Visited an agricultural research institute that surveys irrigation tunnels. The tunnels can't be drained, and nobody may enter them. They want a drifting survey float: let go at one portal, caught at the next, with no tether and no propulsion. About five a year, each built to order. This is a premium instrument; a lost survey costs them more than the hardware.

What it has to do:
- Film the left wall, the crown and the right wall in the dark, with no gap between the views. The current spins anything that floats, but the pictures must stay square to the walls.
- Work in tunnels from 1.5 m across, in water from 0.5 m deep, at flows up to 1.5 m/s.
- Log its own speed and the water depth, so that sediment shows.
- Carry their gas logger, 0.5 kg, in the tunnel's air. Its holder takes two M5 screws 40 mm apart.
- Run for 3 hours at an average of 50 W. Their chargers are 12 V.

Limits:
- At most 850 mm across afloat, 600 mm high and 40 kg. Two people carry it down the bank.
- Any one lifting point must bear the whole weight, because one carrier will slip sooner or later. People will also lean on the top; allow 100 N.
- List no more than 3 degrees, logger included.
- IP44 at least. The water is silty, the walls are rough concrete, and the float stands in full sun before a run. The view mustn't fog when it meets cold water.

Between runs they work on the bank with wet hands. They want to take out the recordings, read the log and charge up without tools. Workshop repairs may take longer, but one technician should manage them with ordinary hand tools.

# The design

**A float that spins, pictures that may not**

The hardest line in the brief is "square to the walls". A drifting body moves with the water, so a fin or keel has almost no flow to work on. I could accept the spin and put cameras all round. With an 81 degree view each, that takes five round the side and one for the crown, and every wall would wander from one recording to the next. I prefer three cameras on a turret that is driven against the hull's spin.

The worst spin comes when the float rolls along a wall. Its fenders reach a radius of 373 mm, so 1.5 m/s gives 1.5 / 0.373 = 4.0 rad/s, or 230 degrees a second. When the wall touches two fenders at once it lies 357 mm from the axis, and for a moment the spin reaches 240. The turret has to match that without end, so power and signals cross a slip ring.

**Carrying 40 kg in half a metre of water**

At the 40 kg limit, a round pot 444 mm across draws 40 / 15.5 dm² = 258 mm. A pot of 350 mm would draw 416 mm, which leaves only 84 mm of water beneath it. I take 444 mm. At the 35 kg I plan for, the bare hull draws 226 mm.

Five hulls a year don't pay for a moulding tool. The hull is spun from 304 stainless with a 1.52 mm wall, which also stands up to concrete. A turned flange, rope eyes, bosses and a port collar are welded on. The flange is skimmed and drilled only after welding, so that the top lands flat. Four skids under the bottom protect the depth sounder, which looks down through a well in the floor.

Eight bought net floats, each 144 by 180 mm, ring the hull as fenders and reserve buoyancy. Each has its own lanyard to two eyes, so one chafed rope loses one float at most. The ring measures 746 mm across.

The batteries, two sealed 12 V 12 Ah units, lie low on a laser-cut tray with the computer on a shelf above. The whole stack stands 14 and 7 mm off the axis to balance the service port.

**Turning the turret**

One thin-section four-point ball bearing, 355.6 mm in the bore, carries weight, tilt and lift, and leaves the middle open. Its aluminium seats are turned from plasma-cut rings. The hub has 0.12 mm of play in the inner ring, because aluminium outgrows steel in the sun. A laser-cut keeper holds that ring, and a ground stainless track clamps the outer one.

A friction wheel would be simpler, but it would slip once grease or damp reached it. I use an internal acetal ring gear of 178 teeth and a hobbed stainless pinion of 24, module 2. The gear hangs on sleeves in radial slots. A rise of 30 K moves it about 0.5 mm against its aluminium ring, and the slots allow 0.6 each way.

The motor is a bought 12 V planetary unit: 0.5 N m at 400 rpm.
- Ratio: 178 / 24 = 7.4.
- Torque: 0.5 × 7.4 × 0.9 = 3.3 N m. I estimate 2.5 N m for seal and bearing, still to be measured.
- Speed: 400 / 7.4 = 54 rpm, or 324 degrees a second. A 290 rpm gearbox has more torque, but its 234 degrees a second fall short of the 240 between two floats.
- Tooth load at the 1.3 N m limit: 1.3 / 0.024 = 54 N, or 58 N with the pressure angle. The shaft's bearings take 120 N.

The motor rides on the turret, beside the board that steers it. Four infrared rangefinders, two to each wall, tell the board which way it has turned; a rate gyro takes over where they see no wall. Of the slip ring's eighteen ways, twelve carry power. Six each way at 2 A cover the 10 A fuse.

A V-ring on the hub runs on the ground track, 4.8 mm above the floor of a drained gutter, so silt settles below the lip.

**Light and view**

The cameras look out between two stainless arches that stand 172 mm apart, with eight 0.8 W LED lamps on each. The lamps sit outside the dome, so their light doesn't reflect off its inside into the lenses. The dome is acrylic, sunk hot into a hollow felt-lined tool that leaves no mark. Twelve spacers take the screws' clamping force, so the acrylic flange doesn't.

The side cameras sit 25 degrees above level, 65 degrees from the crown camera. Since the lenses stand well off the common centre, the 69 degree views of 3.5 mm lenses wouldn't meet for about 2 m, or 0.6 m with the side cameras raised by 10 degrees. In a narrow round tunnel even that can lie behind the wall. I take 2.8 mm lenses, which see 81 degrees and cost a fifth of the detail. Each cradle swings 20 degrees either way in a slotted plate. With the side cameras raised by 10 degrees, the views meet about 0.3 m from the lenses. The price is most of the wall below lens height, which stays open.

A Doppler meter with a horn looks up along the tunnel and logs speed.

**Getting in with wet hands**

Opening the big flange after every run would ruin its seal sooner or later. A 90 mm port in the hull's side does the daily work. Its acetal cap turns by hand and carries a tin of silica gel against fog. The charging and network sockets sit just inside, and the turret is turned by hand until each recorder's card faces the port. The log is read with the power on, when the motor could crush a hand in there, so the motor runs only while a magnet in the cap holds a reed switch closed, just inside the port. A plunger would be simpler, but a wrist could press it. The magnet's hole is drilled at the cap's lowest point once the cap has been screwed home.

For repairs, eight captive rim screws are reached through four holes in the deck. The same holes are tapped M8 for lifting grips. The top then stands on four legs of its own, still plugged in by a coiled lead.

Assembly follows from this:
1. Weld, skim and fit out the hull.
2. Lower in the battery tray.
3. Build the top on the bench, set the gear's backlash and bolt the top down.
4. Fit and aim the cameras.
5. Screw down the dome, which comes as one unit with arches, lamps and rangefinders.
6. Tie on the floats.

**Against the brief**

- Width 746 mm of 850, height about 529 mm of 600, mass 35 kg of 40: met.
- Water 0.5 m deep: met. Even with no lift from its floats the hull needs 231 mm, skids included.
- Square at 1.5 m/s: met by the sum on a charged battery, not shown on a nearly flat one. The moments of 240 degrees a second between two floats need 240 / 6 × 7.4 = 296 rpm. The float shuts down at 11.3 V. The coiled lead costs 0.4 V at 5.3 A, and I allow 0.6 V for the slip ring and the motor's bridge, which leaves 10.3 V. Even if all the motor's losses were in its winding, they would take 4.8 V at rated load, and it would turn at 400 × (10.3 − 4.8) / (12 − 4.8) = 306 rpm. With the battery at 12.5 V it would be 372. The 3% in hand at 11.3 V rests on estimated losses. To be tested; if they are higher, the float must shut down sooner.
- Wall sensing: with the floats against a wall, the beams are 198 to 214 mm long and the sensors start at 200. For narrow tunnels the hoods are therefore moved to their second pin hole before the run, 45 degrees off the cameras' line, not 14. That gives beams of at least 198 × cos 14° / cos 45° = 272 mm to an upright wall. A round 1.5 m tunnel leans in over deep water and can bring them under 200 again. So near, the sensors read too far, and the board goes by the gyro whenever the two disagree. To be tested in a 1.5 m channel and in a round tunnel. The sensors end at 1.5 m, so in mid-tunnel they lose both walls beyond about 3.2 m across; the gyro's drift there has to be worked out.
- No gap between views: met in 0.5 m of water, with the side cameras raised by 10 degrees. Even when the float lies against the side of a round 1.5 m tunnel, the views meet √(0.52² + 0.30²) = 0.60 m from the tunnel's axis, and the wall is at 0.75 m. With 3.5 mm lenses it would be 0.83 m. Missed in such a tunnel when the water is deeper than about 0.65 m with the float against the side, or 0.9 m in mid-tunnel: the wall then curves in before the views meet. Raising the side cameras by the full 20 degrees moves these limits to about 0.8 and 1.0 m, but loses more of the wall above the water. For deeper water, still shorter lenses or cameras set closer together have to be worked out. At any depth the lowest 0.2 m or so of wall above the water is missed: the side cameras need a wider view, unless the institute can spare that strip; to be asked.
- Light in the dark: 16 × 0.8 = 12.8 W of lamps; whether the pictures are bright enough is to be tested.
- Speed and depth logged: provided for; accuracy to be tested.
- Logger: met, on two M5 holes 40 mm apart in the deck's rim.
- Three hours at 50 W: 24 Ah / 4.2 A = 5.7 h, and 3.8 h if a third is lost to fast discharge. Met. With the motor at full rated load throughout, it would be about 2.6 h. Their 12 V chargers fit if made for lead-acid, with a 5.5 × 2.1 mm plug and less than 5 A; to be asked.
- All the weight on one handle: 350 N twists the handle's back to about 55 MPa, of about 118 at yield in shear, and pulls each screw with some 370 N, of about 3,000 for a soft M5. Both are fine. The thin wall around them needs a load test.
- 100 N on an arch: 0.18 × 100 × 164 mm over 21.7 mm³ gives 136 MPa, or 162 with the load at the lamp screw holes beside the crown, against about 205 at yield. Met there. A rangefinder's hood hangs on its ear, which is 20 mm wide: 100 × 37.5 mm over 30.8 mm³ gives 122 MPa, or 134 with the load's offset to the side, against at least 160 at yield. An ear of 14 mm would reach 200. The dome's crown is thin, so leaning on that and on the hoods is to be tested.
- List: estimated at 0.6 degrees, and 1.75 with the logger. To be tested in a tank.
- IP44 and fogging: to be tested. Full sun: the heat in the closed hull and dome has to be worked out.
- Service without tools: provided for. An M90 thread is tight for a large hand, so reaching the cards is to be tested. So is the port's switch, which lies 14 mm from the magnet when the cap is home.
- Repairs with hand tools: met, with the two lifting grips; the top weighs about 13 kg.
- Cost: not costed.

One rule goes with the port. Without the floats, the waterline lies about level with the bottom of its bore. The cap stays shut unless the floats are on or the hull is ashore.

The model that follows doesn't yet have the cameras for the foot of the walls, or for deeper water in narrow round tunnels. That holds up its release for surveys that need either.

design.py (build123d, millimetres) builds the pieces and their assembly, and ends with product, the parts list, where each made piece names the folder of its shop programs. Its other words: bodies: what moves as one, the first standing still; joins: how the copies of a body hold; joints: a tree, each at 0 in the pose drawn; holds_by: the pair that keeps a setting, or hand, or load; flexible: thin and springy; stops: copies that meet at the end of a range; couples: gears, screws, belts and cables; cables: drawn only; order: each copy with the way it comes from, and how far; show: about six seconds of the product at work; comes_out: pulls right out; in_place: wound, tied or threaded where it sits; yearly: how many are made in a year; spec: the ratings, loads, sizes and flows of such a product; drives: what moves each axis; tools: tool points with their payload. Part 1 of 4:

FILE: design.py
"""Drifting tunnel survey float: a polished hull in a ring of net floats, and a domed camera turret that is driven against the hull's spin.

x runs along the tunnel (the Doppler horn looks to -x), y from wall to wall, z up from the skids under the hull.
"""

import math

from build123d import *


# ---------------------------------------------------------------- stock and standard sizes
GAUGE_16, GAUGE_14, GAUGE_13, GAUGE_11, PLATE_3_16, PLATE_1_4 = 1.52, 1.9, 2.28, 3.04, 4.76, 6.35
BEND_R = {GAUGE_13: 3, GAUGE_11: 4}  # inside radius for each sheet
BOARD_T = 1.6
CLEAR = {2: 2.4, 3: 3.4, 4: 4.5, 5: 5.5}  # clearance holes, ISO 273 medium
PITCH = {2: 0.4, 3: 0.5, 4: 0.7, 5: 0.8, 8: 1.25}
SUNK_D = {3: 6.72, 4: 8.96}  # countersinks, ISO 10642
CLINCH_HOLE, STUD_D = {3: 4.2, 4: 5.4}, 3  # self-clinching nuts and standoffs; flush-head studs
O_GROOVE = {2: (2.7, 1.5), 2.5: (3.3, 1.9)}  # width and depth of a face groove for each cord
LEAD_IN = 0.5
ON_BASE = (Align.CENTER, Align.CENTER, Align.MIN)
HANGING = (Align.CENTER, Align.CENTER, Align.MAX)
FLIP, ALONG_X, AGAINST_X = Rot(180, 0, 0), Rot(0, 90, 0), Rot(0, -90, 0)


def polar(radius, angle):
    return radius * math.cos(math.radians(angle)), radius * math.sin(math.radians(angle))


def bolt_circle(radius, count, start=0):
    return [polar(radius, start + 360 * k / count) for k in range(count)]


def four_ways(x, y):
    return [(x, y), (-x, y), (-x, -y), (x, -y)]


# ---------------------------------------------------------------- hull
RIM_D = 450
HULL_D, HULL_WALL, HULL_CORNER = 444, GAUGE_16, 20  # wall and bottom corner
FLANGE_Z, FLANGE_LIP = 326, 4.5  # top face, and the rim that lies on the hull
FLANGE_T, FLANGE_BORE, FLANGE_PILOT_D = 11, 402.4, HULL_D - 2 * HULL_WALL - 0.6
SKID_T, SKID_W, SKID_SPAN, SKID_ANGLES = PLATE_3_16, 12, (42, 198), range(45, 360, 90)  # they hold the sounder's face 5 off the ground
HULL_Z = SKID_T  # its underside
HULL_H = FLANGE_Z - FLANGE_LIP - HULL_Z
RIM_SCREW_R, RIM_HOLE, RIM_TAP, RIM_DRILLED = 210, 5.8, 7, 8.2  # their threads are blind
INSERT_D, INSERT_PITCH, INSERT_CORE, INSERT_L, INSERT_SUNK = 7, 0.75, 6.3, 5.6, 0.2  # bronze inserts, M5 in M7 x 0.75
RIM_SCREW_ANGLES = [22.5 + 45 * k for k in range(8)]
RIM_SCREWS = [polar(RIM_SCREW_R, a) for a in RIM_SCREW_ANGLES]
FLANGE_RELIEF_D, FLANGE_SEAT_H, FLANGE_EDGE = 404, 6.5, 0.3  # the bore is relieved beneath the spigot's seat
RIM_CORD = 2.5  # the hull's seal: an O-ring on the rail ring's spigot, inboard of the rim screws
SPIGOT_D, SPIGOT_H, SPIGOT_LEAD = FLANGE_BORE - 0.2, 6, (1.5, 2)
REBATE_D, REBATE_DEPTH = SPIGOT_D + 2 * O_GROOVE[RIM_CORD][0], O_GROOVE[RIM_CORD][1]
GUIDE_ANGLE, GUIDE_R, GUIDE_D, GUIDE_HOLE, GUIDE_MOUTH = 90, 211, 6, 6.3, 8  # the pin that clocks the top
GUIDE_SEAT, GUIDE_TIGHT, GUIDE_H, GUIDE_TAPER, GUIDE_TIP = 7, 0.02, 16, 8, 1.5
GUIDE_AT = polar(GUIDE_R, GUIDE_ANGLE)
MARK_D, MARK_DEPTH = 2.5, 0.4  # a dimple in the flange's rim and one in the rail ring's, in line with the pin
SIGHTS = [polar(222.5, a) for a in RIM_SCREW_ANGLES[:2]]  # with a key hole at either of these dimples, all four lie over rim screws
VENT_ANGLE, VENT_Z = 44, 292  # M12 x 1.5 breather
BOSS_D, BOSS_H, BOSSES = 14, 12, four_ways(160, 58)
WELL_HOLE, WELL_PLAY, WELL_BORE, WELL_D, WELL_FOOT_D, WELL_FOOT_T, WELL_DEPTH, WELL_ROOF = 58, 0.8, 53, 58, 66, 2, 16, 3
SOUNDER_D, SOUNDER_H, SOUNDER_STEM, SOUNDER_STEM_L = 48, 14, 20, 22
SEAL_T, SEAL_FITTED = 2, 1.6  # flat rubber on the sounder

HANDLE_ANGLE, HANDLE_Z = -46, 292
HANDLE_BAR, HANDLE_BEND_R, HANDLE_SEAM = (PLATE_3_16, 19.05), 8, 1  # flat bar; radius on the centre line
HANDLE_REACH, HANDLE_GRIP, HANDLE_BASE = 38, 98, 120  # between the centre lines' corners
HANDLE_SCREWS = (-36, -14, 14, 36)
SADDLE_L, SADDLE_H, SADDLE_T = 120, 25, 4
BACKER_L, BACKER_T = 90, 8.8
HANDLE_X = HULL_D / 2 + SADDLE_T
BACKER_X = HULL_D / 2 - HULL_WALL - BACKER_T

FLOATS, FLOAT_START, FLOAT_R, FLOAT_Z = 8, -12, 301, 166
FLOAT_D, FLOAT_L, FLOAT_BORE, FLOAT_BELLY_R, FLOAT_SHOULDER_R = 144, 180, 32, 170, 45
ROPE_D, ROPE_Z, KNOT_D = 5, 178, 10
EYE_ROD, EYE_BEND_R, EYE_HEEL_R, EYE_LEG, EYE_FOOT, HITCH_ANGLE = 4, 9, 6, 4, 12, 45  # round rod, so that no edge chafes the rope
EYE_BENDS = [(EYE_HEEL_R, -90, EYE_LEG), (EYE_BEND_R, 180, EYE_LEG), (EYE_HEEL_R, -90, EYE_FOOT)]  # radius, angle and the straight that follows
EYE_R = (HULL_D + EYE_ROD) / 2 + EYE_HEEL_R + EYE_LEG

# ---------------------------------------------------------------- service port: cards, charging, the log and the drier, with the top left on
PORT_ANGLE, PORT_Z, PORT_THREAD, PORT_PITCH = FLOAT_START + 180 / FLOATS, 262, 90, 2  # between two floats, and wide enough for a hand
COLLAR_D, COLLAR_PLAY, COLLAR_L, COLLAR_OUT = 101.6, 0.4, 24, 14  # 3 1/2 inch pipe
PORT_SEAT_D, PORT_SEAT_L, PORT_LEAD, PORT_CORD = 94, 8.5, (0.6, 1.6), 2.5  # the bore in which the cap's O-ring seals
CAP_PLAY = 0.3  # on its pilot and its thread's flanks: the acetal grows by 0.25 in the sun
CAP_D, CAP_T, CAP_EDGE, CAP_PILOT_D, CAP_PILOT_L, CAP_L, CAP_HOLLOW = 104, 9, 1, PORT_SEAT_D - CAP_PLAY, 8, 19, (70, 12)
CAP_GROOVE_D, CAP_GROOVE_Z, CAP_NECK_D, CAP_NECK_L = 90, 2.5, 87, 3.3
DRIER_D, DRIER_L, DRIER_STUD, DRIER_TAP = 63, 22, 7, 8.5  # M5
LUG_T, LUG_W, LUG_X, LUG_Z = GAUGE_14, 56, 196, 202  # just inside and beneath the port; top face
JACK_D, JACK_HOLE, JACKS = 8, 8.2, [(205, -18), (205, 18), (205, 0)]  # M8 x 1: charger, the computer's network port, and the switch that stops the motor
MAGNET_D, MAGNET_L, MAGNET_R = 5, 10, (CAP_HOLLOW[0] + CAP_NECK_D) / 4  # in the cap's end; it holds that switch closed

# ---------------------------------------------------------------- yaw joint; heights of the rail ring count from its land
DECK_Z, DECK_T, DECK_D = 356, PLATE_1_4, 442
DECK_UNDER = DECK_Z - DECK_T
RAIL_H, RAIL_BORE, RAIL_EDGE = 22.5, 368, 1  # bore
GASKET_T, GASKET_FITTED, GASKET_D, GASKET_BORE = 10, 6.5, 448, 433.4  # closed-cell EPDM; it keeps silt out of the joint
LAND_D = 433
GUTTER_D, GUTTER_Z = 434, 11  # it takes the water and grit that pass the deck; a rim screw backs right out in it
DRAIN_D, DRAIN_DEPTH, DRAIN_ANGLES = 4.5, 11, range(HANDLE_ANGLE, HANDLE_ANGLE + 360, 90)
DRAIN_Z = GUTTER_Z + DRAIN_D / 2 - 0.5
BEARING_BORE, BEARING_D, BEARING_W = 355.6, 374.65, 9.525  # thin-section series C, 14 x 14 3/4 x 3/8 inch
BEARING_NIP = 0.3  # each ring stands so far out of its seat, and is clamped even at its least width, 0.25 under
BEARING_PLAY = 0.12  # on the aluminium hub, which outgrows the steel ring in the sun
BEARING_SEAT = BEARING_W - BEARING_NIP
SHOULDER_Z = GUTTER_Z - BEARING_SEAT
BEARING_Z = FLANGE_Z + SHOULDER_Z
TRACK_D, TRACK_BORE, TRACK_T, TRACK_SCREWS, TRACK_O_RING = 402, 366, 4.5, bolt_circle(195.5, 12), (378, 2)
TRACK_Z = BEARING_Z + BEARING_W
HUB_Z = BEARING_Z + BEARING_NIP
HUB_BORE, HUB_D, HUB_SEAT_D, HUB_H, HUB_O_RING = 332, 361, BEARING_BORE - BEARING_PLAY, DECK_UNDER - HUB_Z, (350, 2)
V_RING_W = DECK_UNDER - TRACK_Z - TRACK_T  # V-ring VL-350, 8 as fitted; it runs inboard of every screw that passes the deck from the wet side
HUB_SCREW_R, TAP_DEPTH = 171, 9
DECK_SCREWS, KEEPER_SCREWS = bolt_circle(HUB_SCREW_R, 8), bolt_circle(HUB_SCREW_R, 8, 22.5)
DOWEL_D, DOWEL_L, DOWELS = 4, 12, [polar(HUB_SCREW_R, a) for a in (10, 170)]  # ISO 2338
DOWEL_SLIP, DOWEL_FREE = 4.1, 4.2  # the deck's first dowel hole locates it, and the second only clocks it
KEEPER_T = GAUGE_11
RAIL_UNDER = FLANGE_Z - SPIGOT_H
LEG_R, LEG_ANGLES, LEG_AF, LEG_L, LEG_TOE = 193, range(45, 360, 90), 11.11, 150, 1.5  # the top stands on them when it is off the hull
LEG_STUD, LEG_NECK, LEG_RELIEF, LEG_TAP, LEG_NOTCH = 9.5, 3.8, 1.6, 11, 14.5  # M5
LEG_CLIP_Z, FOOT_D, FOOT_H = 191, 8, 3  # an M4 hole across each leg, and a rubber foot that spares the flange's sealing face
LEGS = [polar(LEG_R, a) for a in LEG_ANGLES]
MODULE, RING_TEETH, PINION_TEETH, PRESSURE, BACKLASH = 2, 178, 24, 20, 0.1  # backlash of each wheel
GEAR_D, GEAR_T, GEAR_TIP_D, GEAR_ROOT_R = 399, 7.85, 352.6, 0.8
SLEEVE_D, SLEEVE_L, GEAR_SLOT_W, GEAR_SLIDE, STAY_SLEEVE_HOLE = 7, 8, 7.05, 1.2, 8.5  # the screws clamp sleeves, on which the acetal is free to grow
GEAR_SCREW_R, GEAR_SCREW_ANGLES = 192, [22.5 + 45 * k for k in range(8)]
GEAR_SCREWS, STAY_SCREWS = [polar(GEAR_SCREW_R, a) for a in GEAR_SCREW_ANGLES], [(-12, GEAR_SCREW_R), (12, GEAR_SCREW_R)]
GEAR_Z = RAIL_UNDER - SLEEVE_L  # its underside
MOTOR_X = MODULE * (RING_TEETH - PINION_TEETH) / 2
MOTOR_D, GEARBOX_L, MOTOR_L, MOTOR_PILOT, MOTOR_SCREWS = 36, 34, 91, 22, bolt_circle(14, 4, 45)  # 36 mm planetary gearmotor
SHAFT_D, SHAFT_FLAT, SHAFT_L, SHAFT_SHOULDER = 8, 3, 25, 3
MOUNT_T, MOUNT_ADJUST, MOUNT_SCREWS, MOUNT_HANGER_L = GAUGE_11, 1, [(140, -36), (140, 36)], 42
MOUNT_CORNERS, MOUNT_CORNER_R = [(131, 45), (149, 45), (175, 16)], 5  # one half of the plate
MOTOR_Z = DECK_UNDER - MOUNT_HANGER_L - MOUNT_T  # the gearbox's face
PINION_BOSS_D, PINION_BOSS_H, PINION_FACE, PINION_HUB_D, PINION_HUB_H, PINION_LEAD_IN = 12, 3.8, 9, 18, 9, 0.3
PINION_L = PINION_BOSS_H + PINION_FACE + PINION_HUB_H
PINION_Z = MOTOR_Z + SHAFT_SHOULDER

# ---------------------------------------------------------------- deck and dome
OPENING_X, OPENING_W = (-23, 109), 176
KEY_HOLE, KEY_HOLES = 8, bolt_circle(RIM_SCREW_R, 4)  # a 4 mm key reaches the rim screws through them; tapped M8 for the T-grips that lift the top
LOGGER_R, LOGGER_ANGLE, LOGGER_SPAN = 211.5, 16, 40  # two M5 holes, to which a gas logger's own holder is bolted
DOME_R, DOME_H, DOME_T, DOME_FLANGE_T, DOME_FILLET = 173, 161, 3.3, 3, 4  # wall and flange
FOAM_T, FOAM_FITTED, FOAM_NOTCH = 3, 2, 11  # closed-cell EPDM under the dome
DOME_Z = DECK_Z + FOAM_FITTED
CLAMP_D, CLAMP_BORE, CLAMP_T, DOME_SEAL_BORE, DOME_HOLE = 408, 357, GAUGE_11, 334, 10.8
SPACER_D, SPACER_L, SPACER_BORE, SPACER_HEAD = 9.5, FOAM_FITTED + DOME_FLANGE_T, 5.3, (14, 1.8)  # the screws clamp these, not the acrylic
SPACER_SEAT, SPACER_TIGHT, SPACER_SPIGOT_L, SPACER_LEAD_IN = 7, 0.05, 2.9, 0.3  # pressed into the clamp ring
CLAMP_Z = DOME_Z + DOME_FLANGE_T
CLAMP_TOP = CLAMP_Z + CLAMP_T
DOME_SCREW_R = 192
DOME_SCREWS = bolt_circle(DOME_SCREW_R, 4) + four_ways(*polar(DOME_SCREW_R, 32))
GLAND_D, GLAND_L, GLAND_ANGLE, GLAND_Z = 12, 12, 72, 23  # M12 x 1.5, with a long thread for the dome's thick foot, behind the junction hoods
GLAND_WASHER_T, GLAND_WASHER_FITTED, GLAND_SAG = 1.5, 1.15, 0.12  # the dome falls away round the hole
CABLE_HOLE, CABLE_WAY = 9, 6  # outside and inside a grommet
DECK_CABLE_HOLE = (-70, -52)

# ---------------------------------------------------------------- lamp arches
ARCH_X, ARCH_W, ARCH_T, ARCH_R = 86, 25, GAUGE_13, 163  # inside radius
ARCH_LEAN, ARCH_LEG, ARCH_TOE, ARCH_SCREW, ARCH_STUD = 3.5, 2.5, 184, (80, 174.5), (92, 175)
ARCH_HEEL_R = BEND_R[ARCH_T] + ARCH_T / 2
ARCH_RISE = ARCH_T / 2 + ARCH_HEEL_R * (1 - polar(1, ARCH_LEAN)[1]) + polar(ARCH_LEG, ARCH_LEAN)[0] - polar(ARCH_R + ARCH_T / 2, ARCH_LEAN)[1]
ARCH_Z = CLAMP_TOP + ARCH_RISE  # the arches' centre
LAMP_ANGLES, TIE_ANGLES, WIRE_TIE_ANGLES = range(20, 161, 20), (60, 120), (30, 50, 70, 110, 130, 150)
LAMP_W, LAMP_L, LAMP_SCREW_X, LAMP_HOLE, LAMP_PAD = 20, 26, 7.3, 2.2, (7.5, 10)  # screws and pads
TIE_W, TIE_T = 20, GAUGE_14

# ---------------------------------------------------------------- rangefinders, junction hoods, main switch
POSTS, POST_BAR, POST_H = four_ways(*polar(DOME_SCREW_R, 53)), (17.46, 11.11), 50
POST_TAP, POST_SCREWS, POST_SCREW_TAP = 10, ((-4.5, 0), (4.5, 0)), 6  # M4 above, and M3 beneath as in the switch post
BEAM_ANGLE, WIDE_BEAM_ANGLE = 14, 45  # off the cameras' line; a hood goes on its post's index pin at either
INDEX_R, INDEX_D, INDEX_L, INDEX_SEAT, INDEX_HOLE, EAR_HOLE = 6.5, 2, 8, 5, 2.1, 4.1  # ISO 2338
INDEX_HOLES = [polar(INDEX_R, side * (WIDE_BEAM_ANGLE - BEAM_ANGLE) / 2) for side in (-1, 1)]
HOOD_T, HOOD_W, HOOD_SIDE, HOOD_BACK, HOOD_FRONT, HOOD_TOP, HOOD_DROP = GAUGE_11, 20, 24, -17, 22, 19, 37  # from the post's top
EAR_W, EAR_SIDE, EAR_TIP, EAR_WEB = 20, 2, 10.5, 14  # wide enough for a hand's 100 N on the roof
RANGER_Z, RANGER_SPAN, RANGER_STANDOFF, RANGER_EAR_T = -11, 37, 14, 1.5  # Sharp GP2Y0A02 ears
RANGER, RANGER_PLUG = (21.6, 13, 29.5), (6, 5.5, 10)
BAND_T, BAND_W = 0.8, 2.5  # cable ties
JUNCTION_T, JUNCTION_R, JUNCTION_W, JUNCTION_L, JUNCTION_H, JUNCTION_SKIRT, JUNCTION_FOOT = ARCH_T, 198, 25, 28, 47, 16, 22
JUNCTION_STUDS_X, JUNCTION_STUD_Y = (-20, -28), 7  # beside and behind the hood's centre
TERMINAL_Z, TERMINAL_SCREWS = 35, (-8, 8)
SWITCH_ANGLE, SWITCH_POST_W, SWITCH_POST_H = 107, 19.05, 42
SWITCH_D, SWITCH_TAP, SWITCH_DEPTH, SWITCH_WAY, SWITCH_WAY_Z = 12, 12, 31, 5, 14.5  # M12 x 1 switch
SWITCH_SCREWS = ((-5, 0), (5, 0))

# ---------------------------------------------------------------- cameras and Doppler meter
PLATE_X, PLATE_T, PLATE_W, PLATE_H, PLATE_CORNER, PLATE_FOOT = -27, GAUGE_11, 184, 100, 28, 30
PLATE_SCREWS = [(PLATE_X - 21, y) for y in (-82, -24, 24, 82)]
FAN_Z, FAN_R, CAMERA_ANGLES, AIM = 5, 75, (155, 90, 25), 20  # the three lens axes meet over the deck's centre
PIVOTS = [(y, FAN_Z + z) for y, z in (polar(FAN_R, a) for a in CAMERA_ANGLES)]
PIVOT_D, PIVOT_HOLE, PIVOT_L, PIVOT_CHAMFER, LOCK_R, TRIPOD_D, TRIPOD_HOLE = 12, 12.2, 3.2, 0.3, 21, 6.35, 6.6  # 1/4-20 UNC
CRADLE_X, CRADLE_W, CRADLE_T, CRADLE_LIP, CRADLE_PLAY, CRADLE_CORNER = (-27, 15), 42, 6.6, 2, 0.2, 2
CAMERA_L, CAMERA_W, CAMERA_H, LENS_D, LENS_L = 50, 36, 40, 32, 35
HORN_AT, HORN_TILT, HORN_L, HORN_MOUTH, HORN_THROAT = (-94, 33), 36, 50, (70, 66), (14, 10)
RADAR_L, RADAR_W, RADAR_H, RADAR_SCREWS = 30, 28, 24, (-8, -22)
STAND_T, STAND_X, STAND_W, STAND_H, STAND_FOOT, STAND_SCREWS = GAUGE_13, -81, 32, 38, 28, ((-90, 34), (-72, 34))
AMPLIFIER_AT, AMPLIFIER, AMPLIFIER_SPAN = (-106, -58), (22, 26, 28), 36

# ---------------------------------------------------------------- turret tray, under the deck
HANGERS, HANGER_L = four_ways(72, 105) + [(118, -18)], 50
TRAY_T, TRAY_D, TRAY_FLAT = GAUGE_11, 270, 126  # the motor and its pinion come out past the flat
TRAY_Z = DECK_UNDER - HANGER_L  # top face
TRAY_CABLE_HOLE = (114, 50)
ROTOR_D, ROTOR_L, ROTOR_HOLE, SLIP_L, SLIP_WIRES_D = 7.8, 15, 10, 33, 5  # 22 mm capsule slip ring, and the bundle of its own wires
SLIP_SCREWS, SLIP_HOLE, SLIP_FLANGE_T = bolt_circle(17.5, 3, 60), 5.5, 2.4
RECORDER, RECORDER_SPAN, RECORDER_R, RECORDER_TURNS = (76, 52, 20), 56, 102, (0, -90, 180)
CARD_X, FINGER_R = -15, 10  # the card slot, and the notch in the tray beneath it
BOARD_STANDOFF, BOARD_HOLE = 10, 3.2
CONTROL_AT, CONTROL_SIZE, CONTROL_HOLES = (68, 0), (76, 110), four_ways(33, 50)
CONTROL_Z = TRAY_Z - TRAY_T + BOARD_STANDOFF
CONTROL_SOCKETS = {"slip ring": (-30, 0), "left recorder": (-30, -37), "crown recorder": (-30, -22), "Doppler": (-30, 22), "right recorder": (-30, 37),
                   "left hood": (0, -48), "right hood": (0, 48), "motor": (30, 32)}

# ---------------------------------------------------------------- hull floor: batteries and computer
FLOOR_T, FLOOR_D, FLOOR_HOLE = GAUGE_11, 390, 70
FLOOR_Z = HULL_Z + HULL_WALL + BOSS_H + FLOOR_T  # top face
STACK = Pos(-14, -7)  # batteries and shelf stand off the axis, and balance the service port so that the hull floats level
BATTERY, BATTERY_Y, BATTERY_TAB, TAB = (151, 98, 95), 111, (-62, 34), (10, 6.35, 6)  # 12 V 12 Ah
BOOT, FUSE_HOLDER, BOOT_BACK, BOOT_GRIP = (22, 11, 10), (46, 14, 12), 7, 0.08  # on the tabs
PAD_T, PAD_FITTED, STRAP_T, STRAP_W, STRAP_PLAY, STRAP_FOOT, STRAP_SCREW = 10, 7, GAUGE_13, 30, 0.5, 21, 63
PILLARS, PILLAR_L = four_ways(BATTERY[0] / 2 + 5, BATTERY_Y), 120  # they also stop the batteries' ends
SHELF_T, SHELF_SIZE = GAUGE_13, (180, 242)
SHELF_Z = FLOOR_Z + PILLAR_L + SHELF_T  # top face
COMPUTER, COMPUTER_AT, COMPUTER_SCREWS = (130, 100, 45), (0, 42), four_ways(37.5, 37.5)  # VESA 75
POWER_AT, POWER_SIZE, POWER_HOLES = (0, -82), (100, 62), four_ways(45, 26)
POWER_Z = SHELF_Z - SHELF_T + BOARD_STANDOFF
POWER_SOCKETS = {"battery 1": (-40, -10), "battery 2": (-40, 10), "computer": (41, 4), "charger": (41, -10), "slip ring": (22, 23), "serial": (-10, 25), "port switch": (41, 16)}
STAY_T, STAY_W, STAY_TOE, STAY_LEGS, STAY_TIP = GAUGE_13, 40, 198.5, (183.2, 22), -14  # radii
STAY_LOW, STAY_Z, STAY_TIE_Z, GROMMET_HOLE = 200, 291, 243, 11  # it passes under the motor's circle
CORD_D, CORD_Z = 7, 196  # the slip ring's lead, PUR, 2 x 1 mm2 and 6 x 0.34 mm2, under the motor's circle
COIL_R, COIL_TURNS, COIL_START, COIL_END = 3 * CORD_D, 9, 20, 38  # it begins and is clipped again so far past its leg
CLIP_T, CLIP_W, CLIP_SCREW_X, CLIP_GRIP, SHELF_CLIP_AT = 1.2, 10, 9, 0.3, (66, -22)  # P-clips on that lead
CLIP_RISE = CORD_D / 2 + CLIP_T


# ================================================================ sketches that several pieces use
def half_section(*points):
    """The (radius, z) outline of a round piece."""
    with BuildSketch(Plane.XZ) as section:
        Polygon(*points, align=None)
    return section.sketch


def bend_line(thickness, *corners):
    """The middle line of a folded sheet, through its (x, z) corners."""
    with BuildLine() as line:
        FilletPolyline(*corners, radius=BEND_R[thickness] + thickness / 2)
    return line.line


def sheet_section(line, thickness):
    with BuildSketch(Plane.XZ) as section:
        trace(line.edges(), line_width=thickness)
    return section.sketch


def round_section(path, d):
    with BuildSketch(Plane(path @ 0, z_dir=path % 0)) as section:
        Circle(d / 2)
    return section.sketch


def annulus(outside, bore, holes=(), hole=0):
    with BuildSketch() as ring:
        Circle(outside / 2)
        Circle(bore / 2, mode=Mode.SUBTRACT)
        if holes:
            with Locations(*holes):
                Circle(hole / 2, mode=Mode.SUBTRACT)
    return ring.sketch


def blind_hole(d, depth, pilot=None, drilled=None):
    """A tapped or reamed hole that goes down from z = 0, with the drilled hole beneath it."""
    pilot, drilled = pilot or d - PITCH[d], drilled or depth + 3 * PITCH[d]
    with BuildPart(mode=Mode.PRIVATE) as hole:
        revolve(half_section((0, 0), (d / 2, 0), (d / 2, -depth), (pilot / 2, -depth), (pilot / 2, -drilled), (0, -drilled - 0.3 * pilot)))
    return hole.part


def drilled_hole(d, depth):
    """It goes down from z = 0, and ends in the drill's point."""
    with BuildPart(mode=Mode.PRIVATE) as hole:
        revolve(half_section((0, 0), (d / 2, 0), (d / 2, -depth), (0, -depth - 0.3 * d)))
    return hole.part


def o_groove(bore, cord):
    return annulus(bore + 2 * O_GROOVE[cord][0], bore)


def on_rim(radius, angle, z):
    """On a round wall; z points outward."""
    return Rot(0, 0, angle) * Pos(radius, 0, z) * ALONG_X


def shifted(points, by):
    return [(x + by[0], y + by[1]) for x, y in points]


def at_height(points, z, turn=Rot(0, 0, 0)):
    return [Pos(x, y, z) * turn for x, y in points]


def flat_places(place, points):
    """Where points of a placed piece lie in plan."""
    return [tuple((place * Pos(*point)).position)[:2] for point in points]


# ================================================================ hull
VENT_SEAT, FLANGE_MARK, RAIL_MARK = on_rim(HULL_D / 2, VENT_ANGLE, VENT_Z), *(on_rim(RIM_D / 2, GUIDE_ANGLE, z) for z in (-FLANGE_LIP / 2, GUTTER_Z))

PORT = on_rim(HULL_D / 2 + COLLAR_OUT, PORT_ANGLE, PORT_Z)  # the collar's mouth


def make_hull():
    with BuildPart() as hull:
        with Locations((0, 0, HULL_Z)):
            Cylinder(HULL_D / 2, HULL_H, align=ON_BASE)
        fillet(hull.edges().sort_by(Axis.Z)[0], HULL_CORNER)
        offset(amount=-HULL_WALL, openings=hull.faces().sort_by(Axis.Z)[-1])
        Hole(WELL_HOLE / 2)
        with Locations(PORT):
            Cylinder((COLLAR_D + COLLAR_PLAY) / 2, COLLAR_L, align=HANGING, mode=Mode.SUBTRACT)
        with BuildSketch(Plane.YZ.rotated((0, 0, HANDLE_ANGLE))):
            with Locations(*[(y, HANDLE_Z) for y in HANDLE_SCREWS]):
                Circle(CLEAR[5] / 2)
        extrude(amount=HULL_D, both=True, mode=Mode.SUBTRACT)
        with Locations(VENT_SEAT):
            Cylinder((GLAND_D + 0.2) / 2, 4 * HULL_WALL, mode=Mode.SUBTRACT)
    return hull.part


def make_hull_flange():
    """Its top face is z = 0; that face, the bore, the O-ring's rebate and the holes are cut after welding."""
    c, e = LEAD_IN, FLANGE_EDGE
    with BuildPart() as flange:
        revolve(half_section((FLANGE_BORE / 2, -REBATE_DEPTH - e), (FLANGE_BORE / 2 + e, -REBATE_DEPTH), (REBATE_D / 2, -REBATE_DEPTH), (REBATE_D / 2, -e), (REBATE_D / 2 + e, 0),
                             (RIM_D / 2, 0), (RIM_D / 2, -FLANGE_LIP), (FLANGE_PILOT_D / 2, -FLANGE_LIP), (FLANGE_PILOT_D / 2, 2 * c - FLANGE_T), (FLANGE_PILOT_D / 2 - 2 * c, -FLANGE_T),
                             (FLANGE_RELIEF_D / 2, -FLANGE_T), (FLANGE_RELIEF_D / 2, -FLANGE_SEAT_H), (FLANGE_BORE / 2, -FLANGE_SEAT_H)))
        add([Pos(*at) * blind_hole(INSERT_D, RIM_TAP, INSERT_CORE, RIM_DRILLED) for at in RIM_SCREWS], mode=Mode.SUBTRACT)
        add(Pos(*GUIDE_AT) * blind_hole(GUIDE_D, GUIDE_SEAT, GUIDE_D - 0.2, GUIDE_SEAT + 0.5), mode=Mode.SUBTRACT)
        add(FLANGE_MARK * drilled_hole(MARK_D, MARK_DEPTH), mode=Mode.SUBTRACT)
    return flange.part


def make_rim_insert():
    """A stainless screw doesn't gall in it, and a spoilt one is renewed without harm to the hull. It is run in on a mandrel, with retaining compound."""
    with BuildPart() as insert:
        extrude(annulus(INSERT_D, 5), INSERT_L)
    return insert.part


def make_floor_boss():
    with BuildPart() as boss:
        Cylinder(BOSS_D / 2, BOSS_H, align=ON_BASE)
        chamfer(boss.edges().sort_by(Axis.Z)[-1], LEAD_IN)
        Hole(5 / 2)
    return boss.part


def make_skid():
    """Four lie like spokes under the hull and stiffen its bottom. Unlike a foot ring or a deeper well, they trap no air under the sounder."""
    with BuildPart() as skid:
        with BuildSketch():
            SlotOverall(SKID_SPAN[1] - SKID_SPAN[0], SKID_W)
        extrude(amount=SKID_T)
    return skid.part


def make_port_collar():
    """Welded through the hull's wall; its mouth is z = 0. The O-ring's seat lies outside the weld, and the cap's thread behind it."""
    seat, thread, c = PORT_SEAT_D / 2, PORT_THREAD / 2, LEAD_IN
    with BuildPart() as collar:
        revolve(half_section((seat + PORT_LEAD[0], 0), (COLLAR_D / 2 - c, 0), (COLLAR_D / 2, -c), (COLLAR_D / 2, c - COLLAR_L), (COLLAR_D / 2 - c, -COLLAR_L),
                             (thread, -COLLAR_L), (thread, -PORT_SEAT_L), (seat, -PORT_SEAT_L), (seat, -PORT_LEAD[1])))
    return collar.part


def make_port_cap():
    """It is screwed home by its knurled rim, on the collar's mouth at z = 0. The O-ring lies in its pilot, and the drier in its hollow."""
    rim, pilot, root, neck, thread, e = CAP_D / 2, CAP_PILOT_D / 2, CAP_GROOVE_D / 2, CAP_NECK_D / 2, PORT_THREAD / 2, CAP_EDGE
    groove, run_out, hollow, floor = CAP_GROOVE_Z + O_GROOVE[PORT_CORD][0], CAP_PILOT_L + CAP_NECK_L, CAP_HOLLOW[0] / 2, CAP_HOLLOW[1] - CAP_L
    with BuildPart() as cap:
        revolve(half_section((0, CAP_T), (rim - e, CAP_T), (rim, CAP_T - e), (rim, 0), (pilot, 0), (pilot, -CAP_GROOVE_Z), (root, -CAP_GROOVE_Z), (root, -groove), (pilot, -groove),
                             (pilot, -CAP_PILOT_L), (neck, -CAP_PILOT_L), (neck, -run_out), (thread, -run_out), (thread, thread - neck - CAP_L), (neck, -CAP_L),
                             (hollow, -CAP_L), (hollow, floor), (0, floor)))
        add(Pos(0, 0, floor) * FLIP * blind_hole(5, DRIER_TAP), mode=Mode.SUBTRACT)
        add(Pos(MAGNET_R, 0, -CAP_L) * FLIP * drilled_hole(MAGNET_D, MAGNET_L), mode=Mode.SUBTRACT)  # at the lowest point, marked with the cap home
    return cap.part


def make_socket_lug():
    """Welded to the inside of the wall; x is outward from the hull's axis, and its top face is z = 0."""
    with BuildPart() as lug:
        with BuildSketch() as outline:
            with Locations((LUG_X, 0)):
                Rectangle(LUG_W, LUG_W, align=(Align.MIN, Align.CENTER))
            fillet(outline.vertices().group_by(Axis.X)[0], 8)
            Circle(HULL_D / 2 - HULL_WALL, mode=Mode.INTERSECT)
            with Locations(*JACKS):
                Circle(JACK_HOLE / 2, mode=Mode.SUBTRACT)
        extrude(amount=-LUG_T)
    return lug.part


def make_sounder_well():
    """Holds the sounder flush with the hull's bottom; its spigot sits in the centre hole."""
    top, foot, spigot = WELL_DEPTH + WELL_ROOF, HULL_WALL + WELL_FOOT_T, (WELL_HOLE - WELL_PLAY) / 2
    with BuildPart() as well:
        revolve(half_section((WELL_BORE / 2, 0), (spigot, 0), (spigot, HULL_WALL), (WELL_FOOT_D / 2, HULL_WALL), (WELL_FOOT_D / 2, foot), (WELL_D / 2, foot),
                             (WELL_D / 2, top - LEAD_IN), (WELL_D / 2 - LEAD_IN, top), (0, top), (0, WELL_DEPTH), (WELL_BORE / 2, WELL_DEPTH)))
        Hole((SOUNDER_STEM + 0.5) / 2)
    return well.part


def make_sounder_gasket():
    with BuildPart() as gasket:
        extrude(annulus(SOUNDER_D - 4, SOUNDER_STEM + 0.5), SEAL_T)
    return gasket.part


def make_rope_eye():
    """A bow of round rod about the origin. Its two feet lie upright along the hull and are welded down both sides, which spreads a float's tug over the thin wall."""
    x, y = -EYE_LEG - EYE_HEEL_R, -EYE_BEND_R - EYE_HEEL_R
    with BuildLine() as strap:
        first = Line((x, y - EYE_FOOT), (x, y))
        straight = first
        for radius, turn, length in EYE_BENDS:
            bend = JernArc(straight @ 1, straight % 1, radius, turn)
            straight = Line(bend @ 1, bend @ 1 + (bend % 1) * length)
    with BuildPart() as eye:
        sweep(round_section(first, EYE_ROD), strap.wire())
    return eye.part


def handle_line():
    x = HANDLE_BAR[0] / 2
    half = [(x, HANDLE_SEAM / 2), (x, HANDLE_BASE / 2), (x + HANDLE_REACH, HANDLE_GRIP / 2)]
    with BuildLine() as line:
        FilletPolyline(*half, *[(x, -y) for x, y in reversed(half)], radius=HANDLE_BEND_R)
    return line.line


def make_handle():
    with BuildPart() as handle:
        with BuildSketch():
            trace(handle_line().edges(), line_width=HANDLE_BAR[0])
        extrude(amount=HANDLE_BAR[1] / 2, both=True)
        with Locations(Plane.YZ.offset(HANDLE_BAR[0])), Locations(*[(y, 0) for y in HANDLE_SCREWS]):
            Cylinder(5 / 2, HANDLE_BAR[0], align=HANGING, mode=Mode.SUBTRACT)
    return handle.part


def make_handle_saddle():
    """Lies between the round hull and the handle's flat back."""
    with BuildPart() as saddle:
        with BuildSketch():
            Rectangle(20, SADDLE_L, align=(Align.MAX, Align.CENTER))
            with Locations((-HANDLE_X, 0)):
                Circle(HULL_D / 2, mode=Mode.SUBTRACT)
        extrude(amount=SADDLE_H / 2, both=True)
        with Locations(Plane.YZ), Locations(*[(y, 0) for y in HANDLE_SCREWS]):
            Hole(CLEAR[5] / 2)
    return saddle.part


def make_handle_backer():
    with BuildPart() as backer:
        with BuildSketch():
            Rectangle(20, BACKER_L, align=(Align.MIN, Align.CENTER))
            with Locations((-BACKER_X, 0)):
                Circle(HULL_D / 2 - HULL_WALL, mode=Mode.INTERSECT)
        extrude(amount=SADDLE_H / 2, both=True)
        with Locations(Plane.YZ), Locations(*[(y, 0) for y in HANDLE_SCREWS]):
            Hole(CLEAR[5] / 2)
    return backer.part


# ================================================================ floats and rope
def make_net_float():
    """A barrel-shaped EVA net float with a lined bore along z."""
    belly = FLOAT_D / 2 - FLOAT_BELLY_R
    turn = math.degrees(math.asin((FLOAT_L / 2 - FLOAT_SHOULDER_R) / (FLOAT_BELLY_R - FLOAT_SHOULDER_R)))
    with BuildPart() as net_float:
        with BuildSketch(Plane.XZ):
            with BuildLine():
                waist = CenterArc((belly, 0), FLOAT_BELLY_R, -turn, 2 * turn)
                ends = [JernArc(waist @ at, (waist % at) * way, FLOAT_SHOULDER_R, way * (90 - turn)) @ 1 for at, way in ((1, 1), (0, -1))]
                Polyline(ends[0], (FLOAT_BORE / 2, FLOAT_L / 2 - 2), (FLOAT_BORE / 2, 2 - FLOAT_L / 2), ends[1])
            make_face()
        revolve()
    return net_float.part


def make_girdle():
    """The rope round the hull, drawn tight through the eight eyes and knotted."""
    with BuildPart() as girdle:
        Torus((HULL_D + ROPE_D) / 2, ROPE_D / 2)
    return girdle.part


def make_lanyard():
    """A loop through one float, knotted at both ends, with a tail hitched to each of its two eyes: no float hangs on another's rope. x is outward from the float's centre."""
    rise, bore, hitch_r = ROPE_Z - FLOAT_Z, (ROPE_D - FLOAT_BORE) / 2, (EYE_ROD + ROPE_D) / 2
    mouth, knot = Vector(bore, FLOAT_L / 2 - 4, 0), Vector(-57, 82, rise + 2)
    other = lambda p: Vector(p.X, -p.Y, p.Z)
    with BuildLine() as through:
        Line(other(mouth), mouth)
        for side in (Vector, other):
            lip = JernArc(side(mouth), side(Vector(0, 1, 0)), 8, 100 * side(Vector(0, 1, 0)).Y)
            TangentArc(lip @ 1, side(knot), tangent=lip % 1)
    with BuildLine() as behind:
        ThreePointArc(other(knot), (2 - FLOAT_D / 2, 0, rise + 16), knot)
    with BuildPart() as lanyard:
        for path in (through.wire(), behind.wire()):
            sweep(round_section(path, ROPE_D), path)
        for way, end in ((1, knot), (-1, other(knot))):  # one hitch high on its eye and one low, clear of the neighbours'
            hitch = Plane(Pos(-FLOAT_R, 0, rise) * Rot(0, 0, way * 180 / FLOATS) * Pos(EYE_R, 0) * Rot(0, -way * HITCH_ANGLE, 0) * Pos(EYE_BEND_R, 0))
            pull = hitch.to_local_coords(end)
            tail = hitch.from_local_coords(Vector(pull.X, pull.Y).normalized() * hitch_r) - end
            with Locations(end):
                Sphere(KNOT_D / 2)
            with Locations(hitch):
                Torus(hitch_r, ROPE_D / 2)
            with Locations(Plane(end, z_dir=tail)):
                Cylinder(ROPE_D / 2 - 0.3, tail.length, align=ON_BASE)
    return lanyard.part


# ================================================================ yaw joint
DRAINS = [on_rim(RIM_D / 2, a, DRAIN_Z) for a in DRAIN_ANGLES]
TRACK_GROOVE_DEPTH = O_GROOVE[TRACK_O_RING[1]][1] - BEARING_NIP / 2  # for a bearing of middle width


def make_rim_gasket():
    """Stuck into the rail ring's rebate, so that it comes off with the top."""
    with BuildPart() as gasket:
        extrude(annulus(GASKET_D, GASKET_BORE), GASKET_T)
    return gasket.part


def make_rail_ring():
    """Lands on the hull's flange at z = 0. The bearing stands on its shoulder, the ring gear hangs beneath, and a drained gutter runs round the top."""
    c, e = LEAD_IN, RAIL_EDGE
    with BuildPart() as ring:
        revolve(half_section((RAIL_BORE / 2, SHOULDER_Z), (BEARING_D / 2, SHOULDER_Z), (BEARING_D / 2, GUTTER_Z - c), (BEARING_D / 2 + c, GUTTER_Z),
                             (GUTTER_D / 2, GUTTER_Z), (GUTTER_D / 2, RAIL_H - c), (GUTTER_D / 2 + c, RAIL_H), (RIM_D / 2 - e, RAIL_H), (RIM_D / 2, RAIL_H - e),
                             (RIM_D / 2, GASKET_FITTED + c), (RIM_D / 2 - c, GASKET_FITTED), (LAND_D / 2, GASKET_FITTED), (LAND_D / 2, c), (LAND_D / 2 - c, 0),
                             (SPIGOT_D / 2, 0), (SPIGOT_D / 2, SPIGOT_LEAD[1] - SPIGOT_H), (SPIGOT_D / 2 - SPIGOT_LEAD[0], -SPIGOT_H),
                             (RAIL_BORE / 2 + c, -SPIGOT_H), (RAIL_BORE / 2, c - SPIGOT_H)))
        extrude(Plane.XY.offset(GUTTER_Z) * o_groove(*TRACK_O_RING), -TRACK_GROOVE_DEPTH, mode=Mode.SUBTRACT)
        add([place * drilled_hole(DRAIN_D, DRAIN_DEPTH) for place in DRAINS] + [place * drilled_hole(MARK_D, MARK_DEPTH) for place in [RAIL_MARK, *at_height(SIGHTS, RAIL_H)]], mode=Mode.SUBTRACT)
        with Locations(*RIM_SCREWS):
            Hole(RIM_HOLE / 2)
        with Locations(Pos(*GUIDE_AT) * FLIP):
            CounterSinkHole(GUIDE_HOLE / 2, GUIDE_MOUTH / 2, counter_sink_angle=90)
        add([place * blind_hole(4, TAP_DEPTH) for place in at_height(TRACK_SCREWS, GUTTER_Z) + at_height(GEAR_SCREWS + STAY_SCREWS, -SPIGOT_H, FLIP)], mode=Mode.SUBTRACT)
        add([place * blind_hole(5, LEG_TAP) for place in at_height(LEGS, -SPIGOT_H, FLIP)], mode=Mode.SUBTRACT)
    return ring.part


def make_seal_track():
    """Clamps the bearing's outer ring down on its shoulder. The V-ring's greased lip runs on its ground top, well above the gutter's floor."""
    with BuildPart() as track:
        extrude(annulus(TRACK_D, TRACK_BORE, TRACK_SCREWS, CLEAR[4]), TRACK_T)
    return track.part


def make_leg():
    """It hangs from its shoulder at z = 0, and ends below the motor and the slip ring's stay."""
    neck, major = LEG_NECK / 2, 5 / 2
    with BuildPart() as leg:
        extrude(hexagon(LEG_AF), -LEG_L)
        revolve(half_section((LEG_AF / 2 - LEG_TOE, -LEG_L), (LEG_AF, -LEG_L), (LEG_AF, LEG_AF / 2 + LEG_TOE - LEG_L)), mode=Mode.SUBTRACT)
        revolve(half_section((0, 0), (0, LEG_STUD), (neck, LEG_STUD), (major, LEG_STUD - major + neck), (major, LEG_RELIEF), (neck, LEG_RELIEF), (neck, 0)))
        with Locations(Plane.XZ), Locations((0, LEG_CLIP_Z - RAIL_UNDER)):
            Hole(4 / 2)
    return leg.part


def make_hub():
    """Its shoulder stands on the bearing's inner ring, and it carries the deck."""
    c = LEAD_IN
    with BuildPart() as hub:
        revolve(half_section((HUB_BORE / 2, c), (HUB_BORE / 2 + c, 0), (HUB_SEAT_D / 2 - c, 0), (HUB_SEAT_D / 2, c), (HUB_SEAT_D / 2, BEARING_SEAT), (HUB_D / 2, BEARING_SEAT),
                             (HUB_D / 2, HUB_H - c), (HUB_D / 2 - c, HUB_H), (HUB_BORE / 2 + c, HUB_H), (HUB_BORE / 2, HUB_H - c)))
        extrude(Plane.XY.offset(HUB_H) * o_groove(*HUB_O_RING), -O_GROOVE[HUB_O_RING[1]][1], mode=Mode.SUBTRACT)
        add([place * blind_hole(4, TAP_DEPTH) for place in at_height(KEEPER_SCREWS, 0, FLIP) + at_height(DECK_SCREWS, HUB_H)], mode=Mode.SUBTRACT)
        add([place * blind_hole(DOWEL_D, TAP_DEPTH, DOWEL_D - 0.2, TAP_DEPTH + 0.5) for place in at_height(DOWELS, HUB_H)], mode=Mode.SUBTRACT)
    return hub.part


def make_bearing_keeper():
    with BuildPart() as keeper:
        extrude(annulus(HUB_D, HUB_BORE, KEEPER_SCREWS, CLEAR[4]), KEEPER_T)
    return keeper.part


def flank(teeth, radius, thinner):
    """A point on the involute flank of a tooth that is centred on +x."""
    pitch, pressure = MODULE * teeth / 2, math.radians(PRESSURE)
    roll = math.acos(min(pitch * math.cos(pressure) / radius, 1))
    half = (math.pi * MODULE / 2 - thinner) / (2 * pitch) + (math.tan(pressure) - pressure) - (math.tan(roll) - roll)
    return polar(radius, math.degrees(half))


def ring_gap():
    """One side of a gap of the ring gear, from the tip outward: start, middle and end of the flank, and the bottom of the round root."""
    pitch = MODULE * RING_TEETH / 2
    deep = (math.pi * MODULE / 4 + BACKLASH / 2 - polar(GEAR_ROOT_R, PRESSURE)[0]) / math.tan(math.radians(PRESSURE)) - 0.15
    points = [flank(RING_TEETH, r, -BACKLASH) for r in (GEAR_TIP_D / 2, pitch, pitch + deep)]
    return *points, (points[-1][0] + points[-1][1] * math.tan(math.radians(45 - PRESSURE / 2)), 0)


def gear_slots():
    """Radial slots keep the gear centred on its sleeves as it grows and shrinks; the notches pass the legs."""
    with BuildSketch() as slots:
        with Locations(*[Rot(0, 0, a) * Pos(GEAR_SCREW_R, 0) for a in GEAR_SCREW_ANGLES]):
            SlotCenterToCenter(GEAR_SLIDE, GEAR_SLOT_W)
        with Locations(*[Rot(0, 0, a) * Pos(LEG_R + LEG_NOTCH / 2, 0) for a in LEG_ANGLES]):
            SlotCenterToCenter(LEG_NOTCH, LEG_NOTCH)
    return slots.sketch


def make_ring_gear():
    """Internal teeth. It is fitted with its chamfered face, z = 0, downward, to lead the top into the hull."""
    tip, middle, end, bottom = ring_gap()
    below = lambda p: (p[0], -p[1])
    step = 360 / RING_TEETH
    with BuildLine() as pitch:
        ThreePointArc(below(tip), below(middle), below(end))
        ThreePointArc(below(end), bottom, end)
        ThreePointArc(end, middle, tip)
        RadiusArc(tip, Vector(below(tip)).rotate(Axis.Z, step), -GEAR_TIP_D / 2)
    with BuildPart() as gear:
        with BuildSketch():
            Circle(GEAR_D / 2)
            make_face([edge.rotate(Axis.Z, step * k) for k in range(RING_TEETH) for edge in pitch.edges()], mode=Mode.SUBTRACT)
        extrude(amount=-GEAR_T)
        chamfer(gear.faces().sort_by(Axis.Z)[-1].outer_wire().edges(), LEAD_IN)
        extrude(gear_slots(), -GEAR_T, mode=Mode.SUBTRACT)
        with Locations(*STAY_SCREWS):
            Hole(STAY_SLEEVE_HOLE / 2)
    return gear.part


def make_pinion():
    """Its short boss stops on the shaft's shoulder, so that the teeth lie close to the gearbox's bearings; the hub with the set screw is on top."""
    pitch, step = MODULE * PINION_TEETH / 2, 360 / PINION_TEETH
    base, root, tip = polar(pitch, PRESSURE)[0], pitch - 1.25 * MODULE, pitch + MODULE
    side = [flank(PINION_TEETH, r, BACKLASH) for r in (base, (base + pitch) / 2, pitch, (pitch + tip) / 2, tip)]
    foot = tuple(v * root / base for v in side[0])
    below = lambda p: (p[0], -p[1])
    with BuildLine() as tooth:
        Line(below(foot), below(side[0]))
        Spline(*map(below, side))
        RadiusArc(below(side[-1]), side[-1], -tip)
        Spline(*reversed(side))
        Line(side[0], foot)
        RadiusArc(foot, Vector(below(foot)).rotate(Axis.Z, step), -root)
    with BuildPart() as pinion:
        with BuildSketch(Plane.XY.offset(PINION_BOSS_H)):
            make_face([edge.rotate(Axis.Z, step * k) for k in range(PINION_TEETH) for edge in tooth.edges()])
        extrude(amount=PINION_FACE, dir=(0, 0, 1))
        Cylinder(PINION_BOSS_D / 2, PINION_BOSS_H, align=ON_BASE)
        with Locations((0, 0, PINION_L)):
            Cylinder(PINION_HUB_D / 2, PINION_HUB_H, align=HANGING)
        Hole(SHAFT_D / 2)
        chamfer(pinion.faces().sort_by(Axis.Z)[0].inner_wires()[0].edges(), PINION_LEAD_IN)
        chamfer(pinion.faces().sort_by(Axis.Z)[-1].outer_wire().edges(), LEAD_IN)
        with Locations(Plane.YZ), Locations((0, PINION_L - PINION_HUB_H / 2)):
            Cylinder(4 / 2, PINION_HUB_D, align=ON_BASE, mode=Mode.SUBTRACT)
    return pinion.part


# ================================================================ deck and dome
JUNCTIONS = [Rot(0, 0, side * GLAND_ANGLE) * Pos(JUNCTION_R, 0, CLAMP_TOP) * Rot(0, 0, -side * 90) for side in (-1, 1)]

JUNCTION_STUDS = [at for side, place in zip((-1, 1), JUNCTIONS) for at in flat_places(place, [(x, -side * JUNCTION_STUD_Y) for x in JUNCTION_STUDS_X])]
RING_STUDS = four_ways(*ARCH_STUD) + JUNCTION_STUDS
FOOT_SCREWS = four_ways(*ARCH_SCREW)
FLANGE_HOLES = DOME_SCREWS + FOOT_SCREWS
LOGGER_HOLES = flat_places(Rot(0, 0, LOGGER_ANGLE), [(LOGGER_R, -LOGGER_SPAN / 2), (LOGGER_R, LOGGER_SPAN / 2)])


def on_post(beam, z):
    """At each post, with x along a beam that is so many degrees off the cameras' line."""
    return [Pos(x, y, z) * Rot(0, 0, math.copysign(90 - math.copysign(beam, x), y)) for x, y in POSTS]


POST_PLACES = on_post((BEAM_ANGLE + WIDE_BEAM_ANGLE) / 2, CLAMP_TOP)
SWITCH_PLACE = Rot(0, 0, SWITCH_ANGLE) * Pos(DOME_SCREW_R, 0, CLAMP_TOP) * Rot(0, 0, 90)
RING_SUNK_HOLES = flat_places(SWITCH_PLACE, SWITCH_SCREWS) + [at for place in POST_PLACES for at in flat_places(place, POST_SCREWS)]
AMPLIFIER_SCREWS = shifted([(0, -AMPLIFIER_SPAN / 2), (0, AMPLIFIER_SPAN / 2)], AMPLIFIER_AT)


def make_deck():
    """Its top face is z = 0."""
    with BuildPart() as deck:
        with BuildSketch():
            Circle(DECK_D / 2)
            with Locations((sum(OPENING_X) / 2, 0)):
                RectangleRounded(OPENING_X[1] - OPENING_X[0], OPENING_W, 3, mode=Mode.SUBTRACT)
        extrude(amount=-DECK_T)
        for places, size in ((KEY_HOLES, KEY_HOLE), ([DECK_CABLE_HOLE], CABLE_HOLE), (DOWELS[:1], DOWEL_SLIP), (DOWELS[1:], DOWEL_FREE),
                             (FLANGE_HOLES + LOGGER_HOLES, 5), (PLATE_SCREWS + list(STAND_SCREWS), 4), (AMPLIFIER_SCREWS, 3)):
            with Locations(*places):
                Hole(size / 2)
        with Locations(*DECK_SCREWS, *HANGERS, *MOUNT_SCREWS):
            CounterSinkHole(CLEAR[4] / 2, SUNK_D[4] / 2, counter_sink_angle=90)
    return deck.part


def make_dome_gasket():
    """It is notched round the deck's screws, and stays on the deck when that is lifted. It seals between these notches and the spacers."""
    with BuildPart() as gasket:
        with BuildSketch():
            add(annulus(CLAMP_D, DOME_SEAL_BORE, FLANGE_HOLES, SPACER_HEAD[0] + 1))
            with PolarLocations(HUB_SCREW_R - FOAM_NOTCH / 2, len(DECK_SCREWS)):
                SlotCenterToCenter(FOAM_NOTCH, FOAM_NOTCH, mode=Mode.SUBTRACT)
        extrude(amount=FOAM_T)
    return gasket.part


def dome_skin(under, flange):
    """Half the section of all that lies beneath a surface of the dome: under the outside by so much, and out along the flange's face at that height."""
    with BuildSketch(Plane.XZ) as skin:
        Ellipse(DOME_R - under, DOME_H - under)
        Rectangle(RIM_D, RIM_D, align=Align.MIN, mode=Mode.INTERSECT)
        with Locations((0, flange)):
            Rectangle(CLAMP_D / 2, DOME_FLANGE_T, align=(Align.MIN, Align.MAX))
        fillet(skin.vertices().sort_by_distance((DOME_R - under, flange))[0], DOME_FILLET + DOME_FLANGE_T - flange)
    return skin.sketch


def gland_plane(side):
    """Square to the dome's outside, where a gland goes through it."""
    r = DOME_R * math.sqrt(1 - (GLAND_Z / DOME_H) ** 2)
    normal = Vector(r / DOME_R ** 2, 0, GLAND_Z / DOME_H ** 2)
    return Plane(Vector(r, 0, GLAND_Z).rotate(Axis.Z, side * GLAND_ANGLE), x_dir=Vector(0, 1, 0).rotate(Axis.Z, side * GLAND_ANGLE), z_dir=normal.rotate(Axis.Z, side * GLAND_ANGLE))


def make_dome():
    # The flange is faced to its thickness from that of the sheet. Forming thins the wall from foot to crown; drawn with its mean
    with BuildPart() as dome:
        revolve(dome_skin(0, DOME_FLANGE_T))
        revolve(dome_skin(DOME_T, 0), mode=Mode.SUBTRACT)
        with Locations(*FLANGE_HOLES):
            Cylinder(DOME_HOLE / 2, DOME_FLANGE_T, align=ON_BASE, mode=Mode.SUBTRACT)
        with Locations(gland_plane(-1), gland_plane(1)):
            Cylinder((GLAND_D + 0.2) / 2, 4 * DOME_T, mode=Mode.SUBTRACT)
    return dome.part


def make_dome_spacer():
    """It goes up through the dome's flange into the clamp ring, and its head keeps the dome on the ring when they are lifted off."""
    (head_d, head_h), spigot, top, c = SPACER_HEAD, (SPACER_SEAT + SPACER_TIGHT) / 2, SPACER_L + SPACER_SPIGOT_L, SPACER_LEAD_IN
    with BuildPart() as spacer:
        revolve(half_section((0, 0), (head_d / 2, 0), (head_d / 2, head_h), (SPACER_D / 2, head_h), (SPACER_D / 2, SPACER_L), (spigot, SPACER_L), (spigot, top - c), (spigot - c, top), (0, top)))
        Hole(SPACER_BORE / 2)
    return spacer.part


def make_clamp_ring():
    """It carries the dome, the arches, the rangefinders, the junction hoods and the switch: twelve screws free them as one unit."""
    with BuildPart() as ring:
        extrude(annulus(CLAMP_D, CLAMP_BORE, FLANGE_HOLES, SPACER_SEAT), CLAMP_T)
        with Locations(*RING_STUDS):
            Hole(STUD_D / 2)
        with Locations(*at_height(RING_SUNK_HOLES, 0, FLIP)):
            CounterSinkHole(CLEAR[3] / 2, SUNK_D[3] / 2, counter_sink_angle=90)
    return ring.part


# ================================================================ lamp arches
def arch_line():
    radius = ARCH_R + ARCH_T / 2
    heel = polar(radius, ARCH_LEAN)[0] + polar(ARCH_LEG, ARCH_LEAN)[1] + polar(ARCH_HEEL_R, ARCH_LEAN)[0]
    with BuildLine() as line:
        foot = Line((-ARCH_TOE, ARCH_T / 2), (-heel, ARCH_T / 2))
        up = JernArc(foot @ 1, foot % 1, ARCH_HEEL_R, 90 - ARCH_LEAN)
        leg = Line(up @ 1, up @ 1 + (up % 1) * ARCH_LEG)
        bow = JernArc(leg @ 1, leg % 1, radius, 2 * ARCH_LEAN - 180)
        leg = Line(bow @ 1, bow @ 1 + (bow % 1) * ARCH_LEG)
        down = JernArc(leg @ 1, leg % 1, ARCH_HEEL_R, 90 - ARCH_LEAN)
        Line(down @ 1, (ARCH_TOE, ARCH_T / 2))
    return line.line


ARCH_TAPS = [Pos(0, y, ARCH_RISE) * Rot(0, 90 - a, 0) * Pos(0, 0, ARCH_R + ARCH_T) for a in LAMP_ANGLES for y in (-LAMP_SCREW_X, LAMP_SCREW_X)]
ARCH_FOOT_HOLES = {CLEAR[size]: [(-y, ARCH_X - x), (y, ARCH_X - x)] for size, (x, y) in ((5, ARCH_SCREW), (STUD_D, ARCH_STUD))}


def make_arch():
    with BuildPart() as arch:
        extrude(sheet_section(arch_line(), ARCH_T), ARCH_W / 2, both=True)
        for size, places in ARCH_FOOT_HOLES.items():
            with Locations(*places):
                Cylinder(size / 2, ARCH_T, align=ON_BASE, mode=Mode.SUBTRACT)
        with Locations(*ARCH_TAPS):
            Cylinder(2 / 2, 4 * ARCH_T, mode=Mode.SUBTRACT)
    return arch.part


def make_cross_tie():
    with BuildPart() as tie:
        with BuildSketch():
            RectangleRounded(2 * ARCH_X + ARCH_W, TIE_W, 1.5)
            with GridLocations(2 * ARCH_X, 0, 2, 1), GridLocations(2 * LAMP_SCREW_X, 0, 2, 1):
                Circle(CLEAR[2] / 2, mode=Mode.SUBTRACT)
        extrude(amount=TIE_T)
    return tie.part


def bare_board(size, holes, hole):
    with BuildSketch() as outline:
        RectangleRounded(*size, 2)
        with Locations(*holes):
            Circle(hole / 2, mode=Mode.SUBTRACT)
    return outline.sketch


def make_lamp_board():
    with BuildPart() as board:
        extrude(bare_board((LAMP_W, LAMP_L), [(-LAMP_SCREW_X, 0), (LAMP_SCREW_X, 0)], LAMP_HOLE), BOARD_T)
    return board.part
